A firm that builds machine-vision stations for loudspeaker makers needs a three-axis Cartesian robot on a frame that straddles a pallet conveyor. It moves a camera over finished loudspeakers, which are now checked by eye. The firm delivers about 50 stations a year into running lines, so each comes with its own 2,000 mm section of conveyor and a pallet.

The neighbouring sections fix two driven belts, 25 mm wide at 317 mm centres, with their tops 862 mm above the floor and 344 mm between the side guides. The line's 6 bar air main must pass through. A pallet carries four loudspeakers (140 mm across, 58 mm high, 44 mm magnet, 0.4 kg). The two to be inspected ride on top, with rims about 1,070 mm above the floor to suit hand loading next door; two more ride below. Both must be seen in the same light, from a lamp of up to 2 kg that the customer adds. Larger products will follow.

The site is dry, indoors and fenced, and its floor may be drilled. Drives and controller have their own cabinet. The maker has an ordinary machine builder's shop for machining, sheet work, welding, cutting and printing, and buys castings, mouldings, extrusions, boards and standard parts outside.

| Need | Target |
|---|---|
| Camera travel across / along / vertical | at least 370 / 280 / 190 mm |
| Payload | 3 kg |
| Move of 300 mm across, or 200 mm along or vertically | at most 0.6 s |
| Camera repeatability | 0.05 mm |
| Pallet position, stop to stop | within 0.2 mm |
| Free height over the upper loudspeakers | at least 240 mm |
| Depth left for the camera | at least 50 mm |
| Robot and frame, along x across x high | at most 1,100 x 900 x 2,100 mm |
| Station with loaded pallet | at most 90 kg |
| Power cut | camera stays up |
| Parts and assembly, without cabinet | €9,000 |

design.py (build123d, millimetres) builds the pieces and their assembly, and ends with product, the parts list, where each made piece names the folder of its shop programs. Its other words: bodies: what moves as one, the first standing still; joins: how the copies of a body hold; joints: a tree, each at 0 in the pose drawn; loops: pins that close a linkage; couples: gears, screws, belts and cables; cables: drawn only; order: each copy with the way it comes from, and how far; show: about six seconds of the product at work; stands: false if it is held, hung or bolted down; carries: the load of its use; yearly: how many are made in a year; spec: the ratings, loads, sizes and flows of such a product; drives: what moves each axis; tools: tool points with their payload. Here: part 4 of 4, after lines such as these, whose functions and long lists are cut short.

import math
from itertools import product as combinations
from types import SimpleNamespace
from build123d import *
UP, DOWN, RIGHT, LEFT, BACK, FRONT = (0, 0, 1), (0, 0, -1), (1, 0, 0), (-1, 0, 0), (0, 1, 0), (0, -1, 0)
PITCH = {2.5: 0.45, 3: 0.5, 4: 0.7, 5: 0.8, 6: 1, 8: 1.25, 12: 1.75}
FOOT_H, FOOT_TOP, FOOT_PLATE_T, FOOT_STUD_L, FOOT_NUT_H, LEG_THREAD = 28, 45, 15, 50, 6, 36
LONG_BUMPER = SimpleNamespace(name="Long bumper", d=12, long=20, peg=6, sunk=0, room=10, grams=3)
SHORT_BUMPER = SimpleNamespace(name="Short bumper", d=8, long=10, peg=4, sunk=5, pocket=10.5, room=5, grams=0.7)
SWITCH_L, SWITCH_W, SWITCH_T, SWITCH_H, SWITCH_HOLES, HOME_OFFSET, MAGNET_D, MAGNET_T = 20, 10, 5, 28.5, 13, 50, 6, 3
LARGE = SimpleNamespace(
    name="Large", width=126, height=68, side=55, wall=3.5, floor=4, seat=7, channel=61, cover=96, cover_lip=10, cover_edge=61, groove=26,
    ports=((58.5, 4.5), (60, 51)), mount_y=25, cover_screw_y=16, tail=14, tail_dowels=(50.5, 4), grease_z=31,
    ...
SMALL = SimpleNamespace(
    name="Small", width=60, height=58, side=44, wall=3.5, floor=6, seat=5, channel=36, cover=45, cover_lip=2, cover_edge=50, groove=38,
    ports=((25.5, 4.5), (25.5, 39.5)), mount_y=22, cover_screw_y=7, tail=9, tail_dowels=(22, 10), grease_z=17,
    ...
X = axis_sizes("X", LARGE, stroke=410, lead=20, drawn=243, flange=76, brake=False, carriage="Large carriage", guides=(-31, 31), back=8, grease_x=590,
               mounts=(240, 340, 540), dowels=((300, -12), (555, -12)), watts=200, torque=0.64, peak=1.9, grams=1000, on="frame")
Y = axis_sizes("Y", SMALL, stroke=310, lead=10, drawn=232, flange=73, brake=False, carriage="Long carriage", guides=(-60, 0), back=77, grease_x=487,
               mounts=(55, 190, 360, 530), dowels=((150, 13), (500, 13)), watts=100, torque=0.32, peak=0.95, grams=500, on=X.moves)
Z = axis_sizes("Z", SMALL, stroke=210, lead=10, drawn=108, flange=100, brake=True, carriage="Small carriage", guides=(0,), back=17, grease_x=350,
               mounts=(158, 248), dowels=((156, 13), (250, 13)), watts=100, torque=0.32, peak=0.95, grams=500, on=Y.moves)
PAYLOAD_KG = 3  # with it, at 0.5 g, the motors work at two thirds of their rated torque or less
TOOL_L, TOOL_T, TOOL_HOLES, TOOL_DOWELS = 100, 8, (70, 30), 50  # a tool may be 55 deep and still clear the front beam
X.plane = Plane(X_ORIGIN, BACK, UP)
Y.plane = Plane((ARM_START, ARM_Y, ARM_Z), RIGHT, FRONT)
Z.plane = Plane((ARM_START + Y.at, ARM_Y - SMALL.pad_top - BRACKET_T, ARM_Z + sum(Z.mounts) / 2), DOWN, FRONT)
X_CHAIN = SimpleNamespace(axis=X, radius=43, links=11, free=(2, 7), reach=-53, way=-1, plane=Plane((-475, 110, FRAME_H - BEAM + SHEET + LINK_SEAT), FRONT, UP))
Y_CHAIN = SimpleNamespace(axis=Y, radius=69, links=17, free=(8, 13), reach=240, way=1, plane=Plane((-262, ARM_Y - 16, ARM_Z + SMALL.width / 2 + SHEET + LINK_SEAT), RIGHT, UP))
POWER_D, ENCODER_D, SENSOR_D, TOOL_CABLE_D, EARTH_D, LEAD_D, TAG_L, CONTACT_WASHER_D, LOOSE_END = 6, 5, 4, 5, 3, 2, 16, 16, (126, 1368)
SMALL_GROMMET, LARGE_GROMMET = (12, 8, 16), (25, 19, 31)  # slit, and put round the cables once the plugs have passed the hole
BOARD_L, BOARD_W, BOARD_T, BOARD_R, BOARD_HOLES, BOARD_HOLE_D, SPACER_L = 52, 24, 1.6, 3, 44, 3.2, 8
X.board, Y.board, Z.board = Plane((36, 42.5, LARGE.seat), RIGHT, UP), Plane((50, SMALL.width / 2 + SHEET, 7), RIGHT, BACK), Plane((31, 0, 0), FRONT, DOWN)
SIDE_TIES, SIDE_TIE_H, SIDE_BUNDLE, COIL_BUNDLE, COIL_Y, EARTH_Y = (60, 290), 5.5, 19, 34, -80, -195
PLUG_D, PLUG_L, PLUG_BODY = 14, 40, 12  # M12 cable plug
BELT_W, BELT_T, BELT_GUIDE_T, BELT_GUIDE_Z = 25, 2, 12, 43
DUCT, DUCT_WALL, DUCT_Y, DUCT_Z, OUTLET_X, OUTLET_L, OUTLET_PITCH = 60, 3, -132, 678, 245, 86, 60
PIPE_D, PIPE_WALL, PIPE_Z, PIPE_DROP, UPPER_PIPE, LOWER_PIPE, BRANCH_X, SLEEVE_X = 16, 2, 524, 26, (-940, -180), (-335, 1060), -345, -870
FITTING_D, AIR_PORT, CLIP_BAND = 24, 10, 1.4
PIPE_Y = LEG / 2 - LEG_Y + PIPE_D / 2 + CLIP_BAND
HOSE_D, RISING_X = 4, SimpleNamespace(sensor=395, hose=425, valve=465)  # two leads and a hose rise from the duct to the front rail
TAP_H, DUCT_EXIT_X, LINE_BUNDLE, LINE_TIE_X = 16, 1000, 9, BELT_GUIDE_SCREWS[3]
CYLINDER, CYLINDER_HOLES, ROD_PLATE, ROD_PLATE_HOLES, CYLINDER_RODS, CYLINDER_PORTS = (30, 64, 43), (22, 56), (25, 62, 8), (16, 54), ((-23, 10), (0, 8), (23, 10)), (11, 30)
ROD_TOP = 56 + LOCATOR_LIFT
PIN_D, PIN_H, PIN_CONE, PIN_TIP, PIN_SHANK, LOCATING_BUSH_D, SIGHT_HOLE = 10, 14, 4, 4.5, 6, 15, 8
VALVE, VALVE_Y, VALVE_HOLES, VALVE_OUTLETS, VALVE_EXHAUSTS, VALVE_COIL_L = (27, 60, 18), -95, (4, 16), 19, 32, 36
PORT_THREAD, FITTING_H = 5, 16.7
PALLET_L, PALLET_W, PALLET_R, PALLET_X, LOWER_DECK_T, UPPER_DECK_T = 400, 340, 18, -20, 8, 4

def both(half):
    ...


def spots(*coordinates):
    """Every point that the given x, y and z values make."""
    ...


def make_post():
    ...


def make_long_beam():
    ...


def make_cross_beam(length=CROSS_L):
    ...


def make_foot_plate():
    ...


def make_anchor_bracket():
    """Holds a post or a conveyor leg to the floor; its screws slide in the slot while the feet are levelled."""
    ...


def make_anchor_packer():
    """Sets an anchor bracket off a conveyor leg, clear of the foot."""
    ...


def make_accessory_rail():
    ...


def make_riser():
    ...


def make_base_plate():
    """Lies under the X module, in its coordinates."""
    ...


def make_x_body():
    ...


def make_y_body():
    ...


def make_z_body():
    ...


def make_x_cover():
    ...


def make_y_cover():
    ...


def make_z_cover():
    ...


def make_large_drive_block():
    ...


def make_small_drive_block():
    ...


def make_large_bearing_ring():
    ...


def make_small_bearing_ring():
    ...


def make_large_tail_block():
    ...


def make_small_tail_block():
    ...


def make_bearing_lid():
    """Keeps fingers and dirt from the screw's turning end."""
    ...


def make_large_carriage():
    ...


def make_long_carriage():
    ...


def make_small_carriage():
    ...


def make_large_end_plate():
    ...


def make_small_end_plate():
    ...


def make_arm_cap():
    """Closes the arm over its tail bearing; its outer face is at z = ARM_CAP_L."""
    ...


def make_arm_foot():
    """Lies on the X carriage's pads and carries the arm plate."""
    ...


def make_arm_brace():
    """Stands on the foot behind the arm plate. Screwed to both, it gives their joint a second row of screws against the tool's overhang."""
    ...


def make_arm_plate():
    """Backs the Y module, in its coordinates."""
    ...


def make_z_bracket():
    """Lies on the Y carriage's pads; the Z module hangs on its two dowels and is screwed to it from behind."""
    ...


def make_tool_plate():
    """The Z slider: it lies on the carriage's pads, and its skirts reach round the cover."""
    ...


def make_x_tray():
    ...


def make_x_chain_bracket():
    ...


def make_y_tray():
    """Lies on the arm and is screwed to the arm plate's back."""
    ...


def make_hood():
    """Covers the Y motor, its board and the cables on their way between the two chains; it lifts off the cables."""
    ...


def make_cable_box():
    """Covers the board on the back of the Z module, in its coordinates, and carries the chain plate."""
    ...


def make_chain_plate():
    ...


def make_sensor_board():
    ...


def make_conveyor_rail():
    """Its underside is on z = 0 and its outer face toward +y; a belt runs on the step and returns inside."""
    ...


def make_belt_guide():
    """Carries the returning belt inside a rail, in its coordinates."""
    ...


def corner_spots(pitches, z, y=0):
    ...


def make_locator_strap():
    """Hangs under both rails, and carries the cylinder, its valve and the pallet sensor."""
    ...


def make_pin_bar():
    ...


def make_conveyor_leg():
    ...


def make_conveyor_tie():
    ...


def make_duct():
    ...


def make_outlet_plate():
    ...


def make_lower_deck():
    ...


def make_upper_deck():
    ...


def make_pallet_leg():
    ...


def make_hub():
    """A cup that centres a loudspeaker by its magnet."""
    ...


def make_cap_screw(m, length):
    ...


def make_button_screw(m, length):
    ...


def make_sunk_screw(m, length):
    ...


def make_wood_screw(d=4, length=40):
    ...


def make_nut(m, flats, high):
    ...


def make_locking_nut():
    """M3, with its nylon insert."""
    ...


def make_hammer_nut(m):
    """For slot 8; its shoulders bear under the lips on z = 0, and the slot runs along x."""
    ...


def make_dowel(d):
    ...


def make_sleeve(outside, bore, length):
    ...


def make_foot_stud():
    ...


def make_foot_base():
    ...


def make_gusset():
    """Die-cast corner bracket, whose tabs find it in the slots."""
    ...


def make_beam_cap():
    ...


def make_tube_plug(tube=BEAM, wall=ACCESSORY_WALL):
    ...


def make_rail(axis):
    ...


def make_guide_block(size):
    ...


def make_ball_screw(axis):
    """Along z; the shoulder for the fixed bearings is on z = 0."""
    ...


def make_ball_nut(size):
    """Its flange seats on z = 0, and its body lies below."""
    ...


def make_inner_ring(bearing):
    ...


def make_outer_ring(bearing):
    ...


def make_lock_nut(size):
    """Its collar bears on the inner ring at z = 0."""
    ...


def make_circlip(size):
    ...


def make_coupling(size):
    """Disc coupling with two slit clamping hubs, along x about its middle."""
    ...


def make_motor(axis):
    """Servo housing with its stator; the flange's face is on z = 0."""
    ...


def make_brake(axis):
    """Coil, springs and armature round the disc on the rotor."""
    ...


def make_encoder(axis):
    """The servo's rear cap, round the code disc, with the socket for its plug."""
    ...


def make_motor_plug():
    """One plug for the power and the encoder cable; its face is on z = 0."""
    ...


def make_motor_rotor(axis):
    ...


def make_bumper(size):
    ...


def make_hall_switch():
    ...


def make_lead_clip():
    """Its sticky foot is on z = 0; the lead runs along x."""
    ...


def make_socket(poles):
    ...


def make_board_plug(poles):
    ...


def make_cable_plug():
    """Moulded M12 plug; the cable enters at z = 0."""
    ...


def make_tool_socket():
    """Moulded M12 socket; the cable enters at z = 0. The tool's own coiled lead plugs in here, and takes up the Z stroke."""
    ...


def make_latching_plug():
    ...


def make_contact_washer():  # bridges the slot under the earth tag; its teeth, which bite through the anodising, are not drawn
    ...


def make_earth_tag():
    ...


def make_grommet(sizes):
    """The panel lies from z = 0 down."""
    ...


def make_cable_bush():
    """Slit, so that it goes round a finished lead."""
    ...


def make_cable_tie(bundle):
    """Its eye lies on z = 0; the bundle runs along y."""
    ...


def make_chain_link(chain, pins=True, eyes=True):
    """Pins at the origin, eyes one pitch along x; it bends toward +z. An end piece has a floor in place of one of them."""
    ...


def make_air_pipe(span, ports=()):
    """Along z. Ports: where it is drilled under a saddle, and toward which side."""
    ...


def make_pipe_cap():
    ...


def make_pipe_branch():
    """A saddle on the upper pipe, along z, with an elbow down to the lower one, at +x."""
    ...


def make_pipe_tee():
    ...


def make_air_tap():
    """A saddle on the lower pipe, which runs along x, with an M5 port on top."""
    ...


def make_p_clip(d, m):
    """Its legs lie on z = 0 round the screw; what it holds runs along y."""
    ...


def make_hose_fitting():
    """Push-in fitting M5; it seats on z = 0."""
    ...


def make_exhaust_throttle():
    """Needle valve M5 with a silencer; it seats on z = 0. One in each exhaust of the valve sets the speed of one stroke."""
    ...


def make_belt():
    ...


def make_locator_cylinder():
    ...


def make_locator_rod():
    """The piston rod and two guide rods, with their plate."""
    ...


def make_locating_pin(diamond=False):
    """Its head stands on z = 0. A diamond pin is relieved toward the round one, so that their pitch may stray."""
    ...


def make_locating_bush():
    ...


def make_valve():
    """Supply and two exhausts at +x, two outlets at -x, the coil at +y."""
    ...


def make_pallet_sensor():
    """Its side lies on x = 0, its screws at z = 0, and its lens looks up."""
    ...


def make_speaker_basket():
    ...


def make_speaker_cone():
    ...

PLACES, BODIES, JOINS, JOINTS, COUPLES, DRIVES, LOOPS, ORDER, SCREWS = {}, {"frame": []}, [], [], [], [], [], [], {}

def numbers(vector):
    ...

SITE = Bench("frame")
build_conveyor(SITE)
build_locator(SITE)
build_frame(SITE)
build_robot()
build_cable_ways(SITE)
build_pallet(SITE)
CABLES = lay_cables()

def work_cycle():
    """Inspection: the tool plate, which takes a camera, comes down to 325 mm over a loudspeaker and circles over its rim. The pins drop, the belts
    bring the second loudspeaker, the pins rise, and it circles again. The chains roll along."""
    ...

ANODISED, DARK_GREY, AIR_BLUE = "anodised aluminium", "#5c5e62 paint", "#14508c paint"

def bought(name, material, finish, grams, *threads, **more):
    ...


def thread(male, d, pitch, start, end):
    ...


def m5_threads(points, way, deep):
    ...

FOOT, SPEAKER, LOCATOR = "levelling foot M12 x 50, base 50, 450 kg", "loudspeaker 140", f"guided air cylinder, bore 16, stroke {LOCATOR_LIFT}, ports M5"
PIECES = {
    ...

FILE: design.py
    "Air tee": bought(f"weld-on outlet saddle {PIPE_D}, capped", "mild steel", AIR_BLUE, 270),
    "Air tap": bought(f"weld-on outlet saddle {PIPE_D}, port M5", "mild steel", AIR_BLUE, 54, *m5_threads([(0, 0, TAP_H)], UP, TAP_H - PIPE_D / 2)),

    "Pipe cap": bought(f"weld-on pipe cap {PIPE_D}", "mild steel", AIR_BLUE, 23),
    "Pipe clip": bought(f"one-screw pipe clip {PIPE_D}, steel with a rubber lining", "mild steel", "zinc steel", 8),
    "Hose fitting": bought(f"push-in fitting M5 for hose {HOSE_D}", "brass", "nickel", 6, thread(True, 5, PITCH[5], (0, 0, 0), (0, 0, -4))),
    "Exhaust throttle": bought("exhaust throttle with silencer M5, needle with lock nut, 10 bar", "brass", "nickel", 5, thread(True, 5, PITCH[5], (0, 0, 0), (0, 0, -4))),
    "Conveyor belt": bought(f"flat conveyor belt {BELT_W} x {BELT_T}, by the metre", "PA6", "#858b92 plastic", 114),
    "Locator cylinder": bought(LOCATOR, "aluminium", ANODISED, 200, *m5_threads(corner_spots(CYLINDER_HOLES, 0), DOWN, 8), *m5_threads(spots(-CYLINDER[0] / 2, 0, CYLINDER_PORTS), LEFT, PORT_THREAD)),
    "Locator rod": bought(LOCATOR, "steel", "bright steel", 165, *m5_threads(corner_spots(ROD_PLATE_HOLES, ROD_TOP), UP, ROD_PLATE[2])),
    "Locator valve": bought("5/2 solenoid valve 24 V 2.5 W, ports M5, with plug-in lead", "aluminium", "aluminium", 120,
                            *m5_threads(spots(VALVE[0] / 2, (0, *both(VALVE_EXHAUSTS / 2)), VALVE[2] / 2), RIGHT, PORT_THREAD), *m5_threads(spots(-VALVE[0] / 2, both(VALVE_OUTLETS / 2), VALVE[2] / 2), LEFT, PORT_THREAD)),
    "Pallet sensor": bought("photoelectric sensor 24 V PNP, background suppression, range 100, with plug-in lead", "PBT-GF30", "black plastic", 12),
    **{f"{kind} pin": bought(f"hardened locating pin {PIN_D}, {kind.lower()}, coned, shank {PIN_SHANK}", "bearing steel", "ground steel", grams) for kind, grams in (("Round", 9.5), ("Diamond", 7))},
    "Locating bush": bought(f"hardened locating bush {PIN_D} x {LOCATING_BUSH_D} x {LOWER_DECK_T}", "bearing steel", "ground steel", 6),
    "Speaker basket": bought(SPEAKER, "steel", "brass", 380, prop=True),
    "Speaker cone": bought(SPEAKER, "card", "#3a3a3e plastic", 30, prop=True),
}


def copies(piece, shape):
    return [place * shape for place in PLACES[piece]]


if __name__ == "__main__":
    assembly = Compound(children=[
        *copies("Conveyor leg", make_conveyor_leg()),  # Conveyor leg
        *copies("Foot stud", make_foot_stud()),  # Foot stud
        *copies("Foot base", make_foot_base()),  # Foot base
        *copies("Foot nut", make_nut(12, 18, FOOT_NUT_H)),  # Foot nut
        *copies("Conveyor tie", make_conveyor_tie()),  # Conveyor tie
        *copies("Button screw M8x20", make_button_screw(8, 20)),  # Button screw M8x20
        *copies("Hammer nut M6", make_hammer_nut(6)),  # Hammer nut M6
        *copies("Gusset", make_gusset()),  # Gusset
        *copies("Cap screw M6x12", make_cap_screw(6, 12)),  # Cap screw M6x12
        *copies("Anchor packer", make_anchor_packer()),  # Anchor packer
        *copies("Cap screw M6x25", make_cap_screw(6, 25)),  # Cap screw M6x25
        *copies("Duct", make_duct()),  # Duct
        *copies("Duct plug", make_tube_plug(DUCT, DUCT_WALL)),  # Duct plug
        *copies("Button screw M6x10", make_button_screw(6, 10)),  # Button screw M6x10
        *copies("Outlet plate", make_outlet_plate()),  # Outlet plate
        *copies("Button screw M3x5", make_button_screw(3, 5)),  # Button screw M3x5
        *copies("Upper air pipe", make_air_pipe(UPPER_PIPE, ((BRANCH_X, RIGHT), (SLEEVE_X, LEFT)))),  # Upper air pipe
        *copies("Air branch", make_pipe_branch()),  # Air branch
        *copies("Lower air pipe", make_air_pipe(LOWER_PIPE, ((RISING_X.hose, LEFT),))),  # Lower air pipe
        *copies("Air tap", make_air_tap()),  # Air tap
        *copies("Hose fitting", make_hose_fitting()),  # Hose fitting
        *copies("Pipe clip", make_p_clip(PIPE_D, 5)),  # Pipe clip
        *copies("Air tee", make_pipe_tee()),  # Air tee
        *copies("Pipe cap", make_pipe_cap()),  # Pipe cap
        *copies("Hammer nut M5", make_hammer_nut(5)),  # Hammer nut M5
        *copies("Button screw M5x10", make_button_screw(5, 10)),  # Button screw M5x10
        *copies("Conveyor rail", make_conveyor_rail()),  # Conveyor rail
        *copies("Belt guide", make_belt_guide()),  # Belt guide
        *copies("Line tie", make_cable_tie(LINE_BUNDLE)),  # Line tie
        *copies("Button screw M5x16", make_button_screw(5, 16)),  # Button screw M5x16
        *copies("Cap screw M8x20", make_cap_screw(8, 20)),  # Cap screw M8x20
        *copies("Conveyor belt", make_belt()),  # Conveyor belt
        *copies("Locator strap", make_locator_strap()),  # Locator strap
        *copies("Locator cylinder", make_locator_cylinder()),  # Locator cylinder
        *copies("Locator rod", make_locator_rod()),  # Locator rod
        *copies("Locator valve", make_valve()),  # Locator valve
        *copies("Cap screw M3x25", make_cap_screw(3, 25)),  # Cap screw M3x25
        *copies("Exhaust throttle", make_exhaust_throttle()),  # Exhaust throttle
        *copies("Pallet sensor", make_pallet_sensor()),  # Pallet sensor
        *copies("Pin bar", make_pin_bar()),  # Pin bar
        *copies("Sunk screw M5x16", make_sunk_screw(5, 16)),  # Sunk screw M5x16
        *copies("Round pin", make_locating_pin()),  # Round pin
        *copies("Diamond pin", make_locating_pin(diamond=True)),  # Diamond pin
        *copies("Long beam", make_long_beam()),  # Long beam
        *copies("Post", make_post()),  # Post
        *copies("Foot plate", make_foot_plate()),  # Foot plate
        *copies("Cross beam", make_cross_beam()),  # Cross beam
        *copies("Anchor bracket", make_anchor_bracket()),  # Anchor bracket
        *copies("Cap screw M6x16", make_cap_screw(6, 16)),  # Cap screw M6x16
        *copies("Beam cap", make_beam_cap()),  # Beam cap
        *copies("Riser", make_riser()),  # Riser
        *copies("Accessory rail", make_accessory_rail()),  # Accessory rail
        *copies("Cap screw M6x20", make_cap_screw(6, 20)),  # Cap screw M6x20
        *copies("Tube plug", make_tube_plug()),  # Tube plug
        *copies("Base plate", make_base_plate()),  # Base plate
        *copies("Dowel 5", make_dowel(5)),  # Dowel 5
        *copies("X body", make_x_body()),  # X body
        *copies("Hall switch", make_hall_switch()),  # Hall switch
        *copies("Sunk screw M3x8", make_sunk_screw(3, 8)),  # Sunk screw M3x8
        *copies("Lead clip", make_lead_clip()),  # Lead clip
        *copies("X rail", make_rail(X)),  # X rail
        *copies("Cap screw M4x16", make_cap_screw(4, 16)),  # Cap screw M4x16
        *copies("X guide block", make_guide_block(X.size)),  # X guide block
        *copies("Large drive block", make_large_drive_block()),  # Large drive block
        *copies("Sunk screw M4x12", make_sunk_screw(4, 12)),  # Sunk screw M4x12
        *copies("Long bumper", make_bumper(LONG_BUMPER)),  # Long bumper
        *copies("Large carriage", make_large_carriage()),  # Large carriage
        *copies("Magnet", make_sleeve(MAGNET_D, 0, MAGNET_T)),  # Magnet
        *copies("X ball screw", make_ball_screw(X)),  # X ball screw
        *copies("X ball nut", make_ball_nut(X.size)),  # X ball nut
        *copies("Cap screw M5x20", make_cap_screw(5, 20)),  # Cap screw M5x20
        *copies("Large thrust inner ring", make_inner_ring(LARGE.bearing)),  # Large thrust inner ring
        *copies("Large thrust outer ring", make_outer_ring(LARGE.bearing)),  # Large thrust outer ring
        *copies("Large lock nut", make_lock_nut(LARGE)),  # Large lock nut
        *copies("Large bearing ring", make_large_bearing_ring()),  # Large bearing ring
        *copies("Large coupling", make_coupling(LARGE)),  # Large coupling
        *copies("X motor", make_motor(X)),  # X motor
        *copies("X motor rotor", make_motor_rotor(X)),  # X motor rotor
        *copies("X encoder", make_encoder(X)),  # X encoder
        *copies("Cap screw M5x16", make_cap_screw(5, 16)),  # Cap screw M5x16
        *copies("Cap screw M3x10", make_cap_screw(3, 10)),  # Cap screw M3x10
        *copies("Motor plug", make_motor_plug()),  # Motor plug
        *copies("Cap screw M2.5x8", make_cap_screw(2.5, 8)),  # Cap screw M2.5x8
        *copies("Large tail block", make_large_tail_block()),  # Large tail block
        *copies("Large tail inner ring", make_inner_ring(LARGE.tail_bearing)),  # Large tail inner ring
        *copies("Large tail outer ring", make_outer_ring(LARGE.tail_bearing)),  # Large tail outer ring
        *copies("Large circlip", make_circlip(LARGE)),  # Large circlip
        *copies("Cap screw M3x20", make_cap_screw(3, 20)),  # Cap screw M3x20
        *copies("Bearing lid", make_bearing_lid()),  # Bearing lid
        *copies("Button screw M3x6", make_button_screw(3, 6)),  # Button screw M3x6
        *copies("Large end plate", make_large_end_plate()),  # Large end plate
        *copies("Button screw M3x8", make_button_screw(3, 8)),  # Button screw M3x8
        *copies("Large grommet", make_grommet(LARGE_GROMMET)),  # Large grommet
        *copies("Small grommet", make_grommet(SMALL_GROMMET)),  # Small grommet
        *copies("Sensor board", make_sensor_board()),  # Sensor board
        *copies("Switch socket", make_socket(3)),  # Switch socket
        *copies("Switch plug", make_board_plug(3)),  # Switch plug
        *copies("Sensor socket", make_socket(5)),  # Sensor socket
        *copies("Sensor plug", make_board_plug(5)),  # Sensor plug
        *copies("Spacer", make_sleeve(6, 3.2, SPACER_L)),  # Spacer
        *copies("Cap screw M3x16", make_cap_screw(3, 16)),  # Cap screw M3x16
        *copies("X cover", make_x_cover()),  # X cover
        *copies("Arm foot", make_arm_foot()),  # Arm foot
        *copies("Arm plate", make_arm_plate()),  # Arm plate
        *copies("Arm brace", make_arm_brace()),  # Arm brace
        *copies("Y body", make_y_body()),  # Y body
        *copies("Y rail", make_rail(Y)),  # Y rail
        *copies("Y guide block", make_guide_block(Y.size)),  # Y guide block
        *copies("Small drive block", make_small_drive_block()),  # Small drive block
        *copies("Short bumper", make_bumper(SHORT_BUMPER)),  # Short bumper
        *copies("Long carriage", make_long_carriage()),  # Long carriage
        *copies("Cap screw M3x6", make_cap_screw(3, 6)),  # Cap screw M3x6
        *copies("Y ball screw", make_ball_screw(Y)),  # Y ball screw
        *copies("Y ball nut", make_ball_nut(Y.size)),  # Y ball nut
        *copies("Cap screw M4x10", make_cap_screw(4, 10)),  # Cap screw M4x10
        *copies("Small thrust inner ring", make_inner_ring(SMALL.bearing)),  # Small thrust inner ring
        *copies("Small thrust outer ring", make_outer_ring(SMALL.bearing)),  # Small thrust outer ring
        *copies("Small lock nut", make_lock_nut(SMALL)),  # Small lock nut
        *copies("Small bearing ring", make_small_bearing_ring()),  # Small bearing ring
        *copies("Small coupling", make_coupling(SMALL)),  # Small coupling
        *copies("Y motor", make_motor(Y)),  # Y motor
        *copies("Y motor rotor", make_motor_rotor(Y)),  # Y motor rotor
        *copies("Y encoder", make_encoder(Y)),  # Y encoder
        *copies("Cap screw M4x12", make_cap_screw(4, 12)),  # Cap screw M4x12
        *copies("Small tail block", make_small_tail_block()),  # Small tail block
        *copies("Small tail inner ring", make_inner_ring(SMALL.tail_bearing)),  # Small tail inner ring
        *copies("Small tail outer ring", make_outer_ring(SMALL.tail_bearing)),  # Small tail outer ring
        *copies("Small circlip", make_circlip(SMALL)),  # Small circlip
        *copies("Arm cap", make_arm_cap()),  # Arm cap
        *copies("Small end plate", make_small_end_plate()),  # Small end plate
        *copies("Y cover", make_y_cover()),  # Y cover
        *copies("Dowel 4", make_dowel(4)),  # Dowel 4
        *copies("Z bracket", make_z_bracket()),  # Z bracket
        *copies("Z body", make_z_body()),  # Z body
        *copies("Z rail", make_rail(Z)),  # Z rail
        *copies("Z guide block", make_guide_block(Z.size)),  # Z guide block
        *copies("Small carriage", make_small_carriage()),  # Small carriage
        *copies("Z ball screw", make_ball_screw(Z)),  # Z ball screw
        *copies("Z ball nut", make_ball_nut(Z.size)),  # Z ball nut
        *copies("Z motor", make_motor(Z)),  # Z motor
        *copies("Z motor rotor", make_motor_rotor(Z)),  # Z motor rotor
        *copies("Z brake", make_brake(Z)),  # Z brake
        *copies("Z encoder", make_encoder(Z)),  # Z encoder
        *copies("Z cover", make_z_cover()),  # Z cover
        *copies("Tool plate", make_tool_plate()),  # Tool plate
        *copies("Cap screw M5x12", make_cap_screw(5, 12)),  # Cap screw M5x12
        *copies("Cable bush", make_cable_bush()),  # Cable bush
        *copies("Cable box", make_cable_box()),  # Cable box
        *copies("Cap screw M4x30", make_cap_screw(4, 30)),  # Cap screw M4x30
        *copies("Tool socket", make_tool_socket()),  # Tool socket
        *copies("Socket clip", make_p_clip(PLUG_BODY, 4)),  # Socket clip
        *copies("X tray", make_x_tray()),  # X tray
        *copies("Side tie", make_cable_tie(SIDE_BUNDLE)),  # Side tie
        *copies("Button screw M4x8", make_button_screw(4, 8)),  # Button screw M4x8
        *copies("Coil tie", make_cable_tie(COIL_BUNDLE)),  # Coil tie
        *copies("Contact washer", make_contact_washer()),  # Contact washer
        *copies("Earth tag", make_earth_tag()),  # Earth tag
        *copies("Button screw M5x8", make_button_screw(5, 8)),  # Button screw M5x8
        *copies("X chain bracket", make_x_chain_bracket()),  # X chain bracket
        *copies("Y tray", make_y_tray()),  # Y tray
        *copies("Chain plate", make_chain_plate()),  # Chain plate
        *copies("Button screw M4x10", make_button_screw(4, 10)),  # Button screw M4x10
        *copies("X chain fixed end", make_chain_link(X_CHAIN, pins=False)),  # X chain fixed end
        *copies("X chain link", make_chain_link(X_CHAIN)),  # X chain link
        *copies("X chain moving end", make_chain_link(X_CHAIN, eyes=False)),  # X chain moving end
        *copies("Sunk screw M3x10", make_sunk_screw(3, 10)),  # Sunk screw M3x10
        *copies("Locking nut", make_locking_nut()),  # Locking nut
        *copies("Sunk screw M3x6", make_sunk_screw(3, 6)),  # Sunk screw M3x6
        *copies("Y chain fixed end", make_chain_link(Y_CHAIN, pins=False)),  # Y chain fixed end
        *copies("Y chain link", make_chain_link(Y_CHAIN)),  # Y chain link
        *copies("Y chain moving end", make_chain_link(Y_CHAIN, eyes=False)),  # Y chain moving end
        *copies("Hood", make_hood()),  # Hood
        *copies("Lower deck", make_lower_deck()),  # Lower deck
        *copies("Hub", make_hub()),  # Hub
        *copies("Sunk screw M4x16", make_sunk_screw(4, 16)),  # Sunk screw M4x16
        *copies("Speaker basket", make_speaker_basket()),  # Speaker basket
        *copies("Speaker cone", make_speaker_cone()),  # Speaker cone
        *copies("Upper deck", make_upper_deck()),  # Upper deck
        *copies("Locating bush", make_locating_bush()),  # Locating bush
        *copies("Pallet leg", make_pallet_leg()),  # Pallet leg
        *copies("Wood screw", make_wood_screw()),  # Wood screw
        *copies("Power plug", make_cable_plug()),  # Power plug
        *copies("Encoder plug", make_cable_plug()),  # Encoder plug
        *copies("Latching plug", make_latching_plug()),  # Latching plug
        *copies("Signal plug", make_cable_plug()),  # Signal plug
        *copies("Tool plug", make_cable_plug()),  # Tool plug
        *copies("Earth ferrule", make_sleeve(EARTH_D + 0.6, EARTH_D, 12)),  # Earth ferrule
    ])

product = {
    "name": "Three-axis Cartesian robot on a conveyor-straddling frame",
    "yearly": 50,
    "pieces": PIECES,
    "bodies": BODIES,
    "joins": JOINS,
    "joints": JOINTS,
    "loops": LOOPS,
    "couples": COUPLES,
    "drives": DRIVES,
    "tools": [{"on": "Tool plate-1", "at": numbers(Z.plane.from_local_coords((Z.at, 0, SMALL.pad_top + TOOL_T))), "payload_kg": PAYLOAD_KG}],
    "carries": [{"on": ["Tool plate-1"], "newtons": 10 * PAYLOAD_KG}],
    # The controller has a cabinet of its own, fed with 220 V single phase through a 10 A breaker. The cables end in keyed plugs for it.
    # Rail              Source                     Load                                       Cable
    # 200 V three-phase X servo drive              X motor, 1.6 A, 4.9 A peak                 X power, 4 x 0.5 mm2, 8 A plug
    # 200 V three-phase Y servo drive              Y motor, 1.1 A, 3.3 A peak                 Y power, 4 x 0.5 mm2, through the X chain
    # 200 V three-phase Z servo drive              Z motor, 1.1 A, 3.3 A peak                 Z power, 6 x 0.34 mm2, through both chains
    # 24 V, 0.3 A       brake relay                Z brake, shut without power                two cores of Z power
    # 5 V, 0.2 A each   each drive's encoder port  the three encoders                         X, Y and Z encoder, shielded pairs
    # 24 V, 0.1 A each  24 V 2 A supply            each board and its three Hall switches     X, Y and Z sensor, 5 x 0.14 mm2, to nine inputs
    # 48 V, 0.3 A       vision unit's PoE port     the tool: a camera and its light           tool cable, four shielded pairs, through both chains
    # 24 V, 0.1 A       an output                  locator valve                              its lead, through the duct
    # 24 V, 0.03 A      24 V 2 A supply            pallet sensor                              its lead, through the duct, to an input that stops the belts
    # Earth             cabinet's earth bar        motor housings; frame                      a core of each power cable; a 2.5 mm2 lead from the earth tag
    # The stop button on the cabinet opens a two-channel safety relay, which cuts all three drives and drops the brake relay.
    # The line's guard fence, whose door switch opens the same relay, keeps hands from the moving axes
    "cables": CABLES,
    "order": ORDER,
    "show": work_cycle(),
    "stands": True,  # in use its eight brackets are bolted down; the anchors belong to the floor and are not drawn
    "spec": {
        "grams": 80000,
        # The line's air main passes through the section and feeds the locator; its two open ends go on to the next sections
        "flows": [{"of": "air", "bar": 6, "in": [UPPER_PIPE[0] + 5, PIPE_Y, PIPE_Z], "out": [LOWER_PIPE[1] - 5, PIPE_Y, PIPE_Z - PIPE_DROP], "bore": AIR_PORT - 2}]},
}
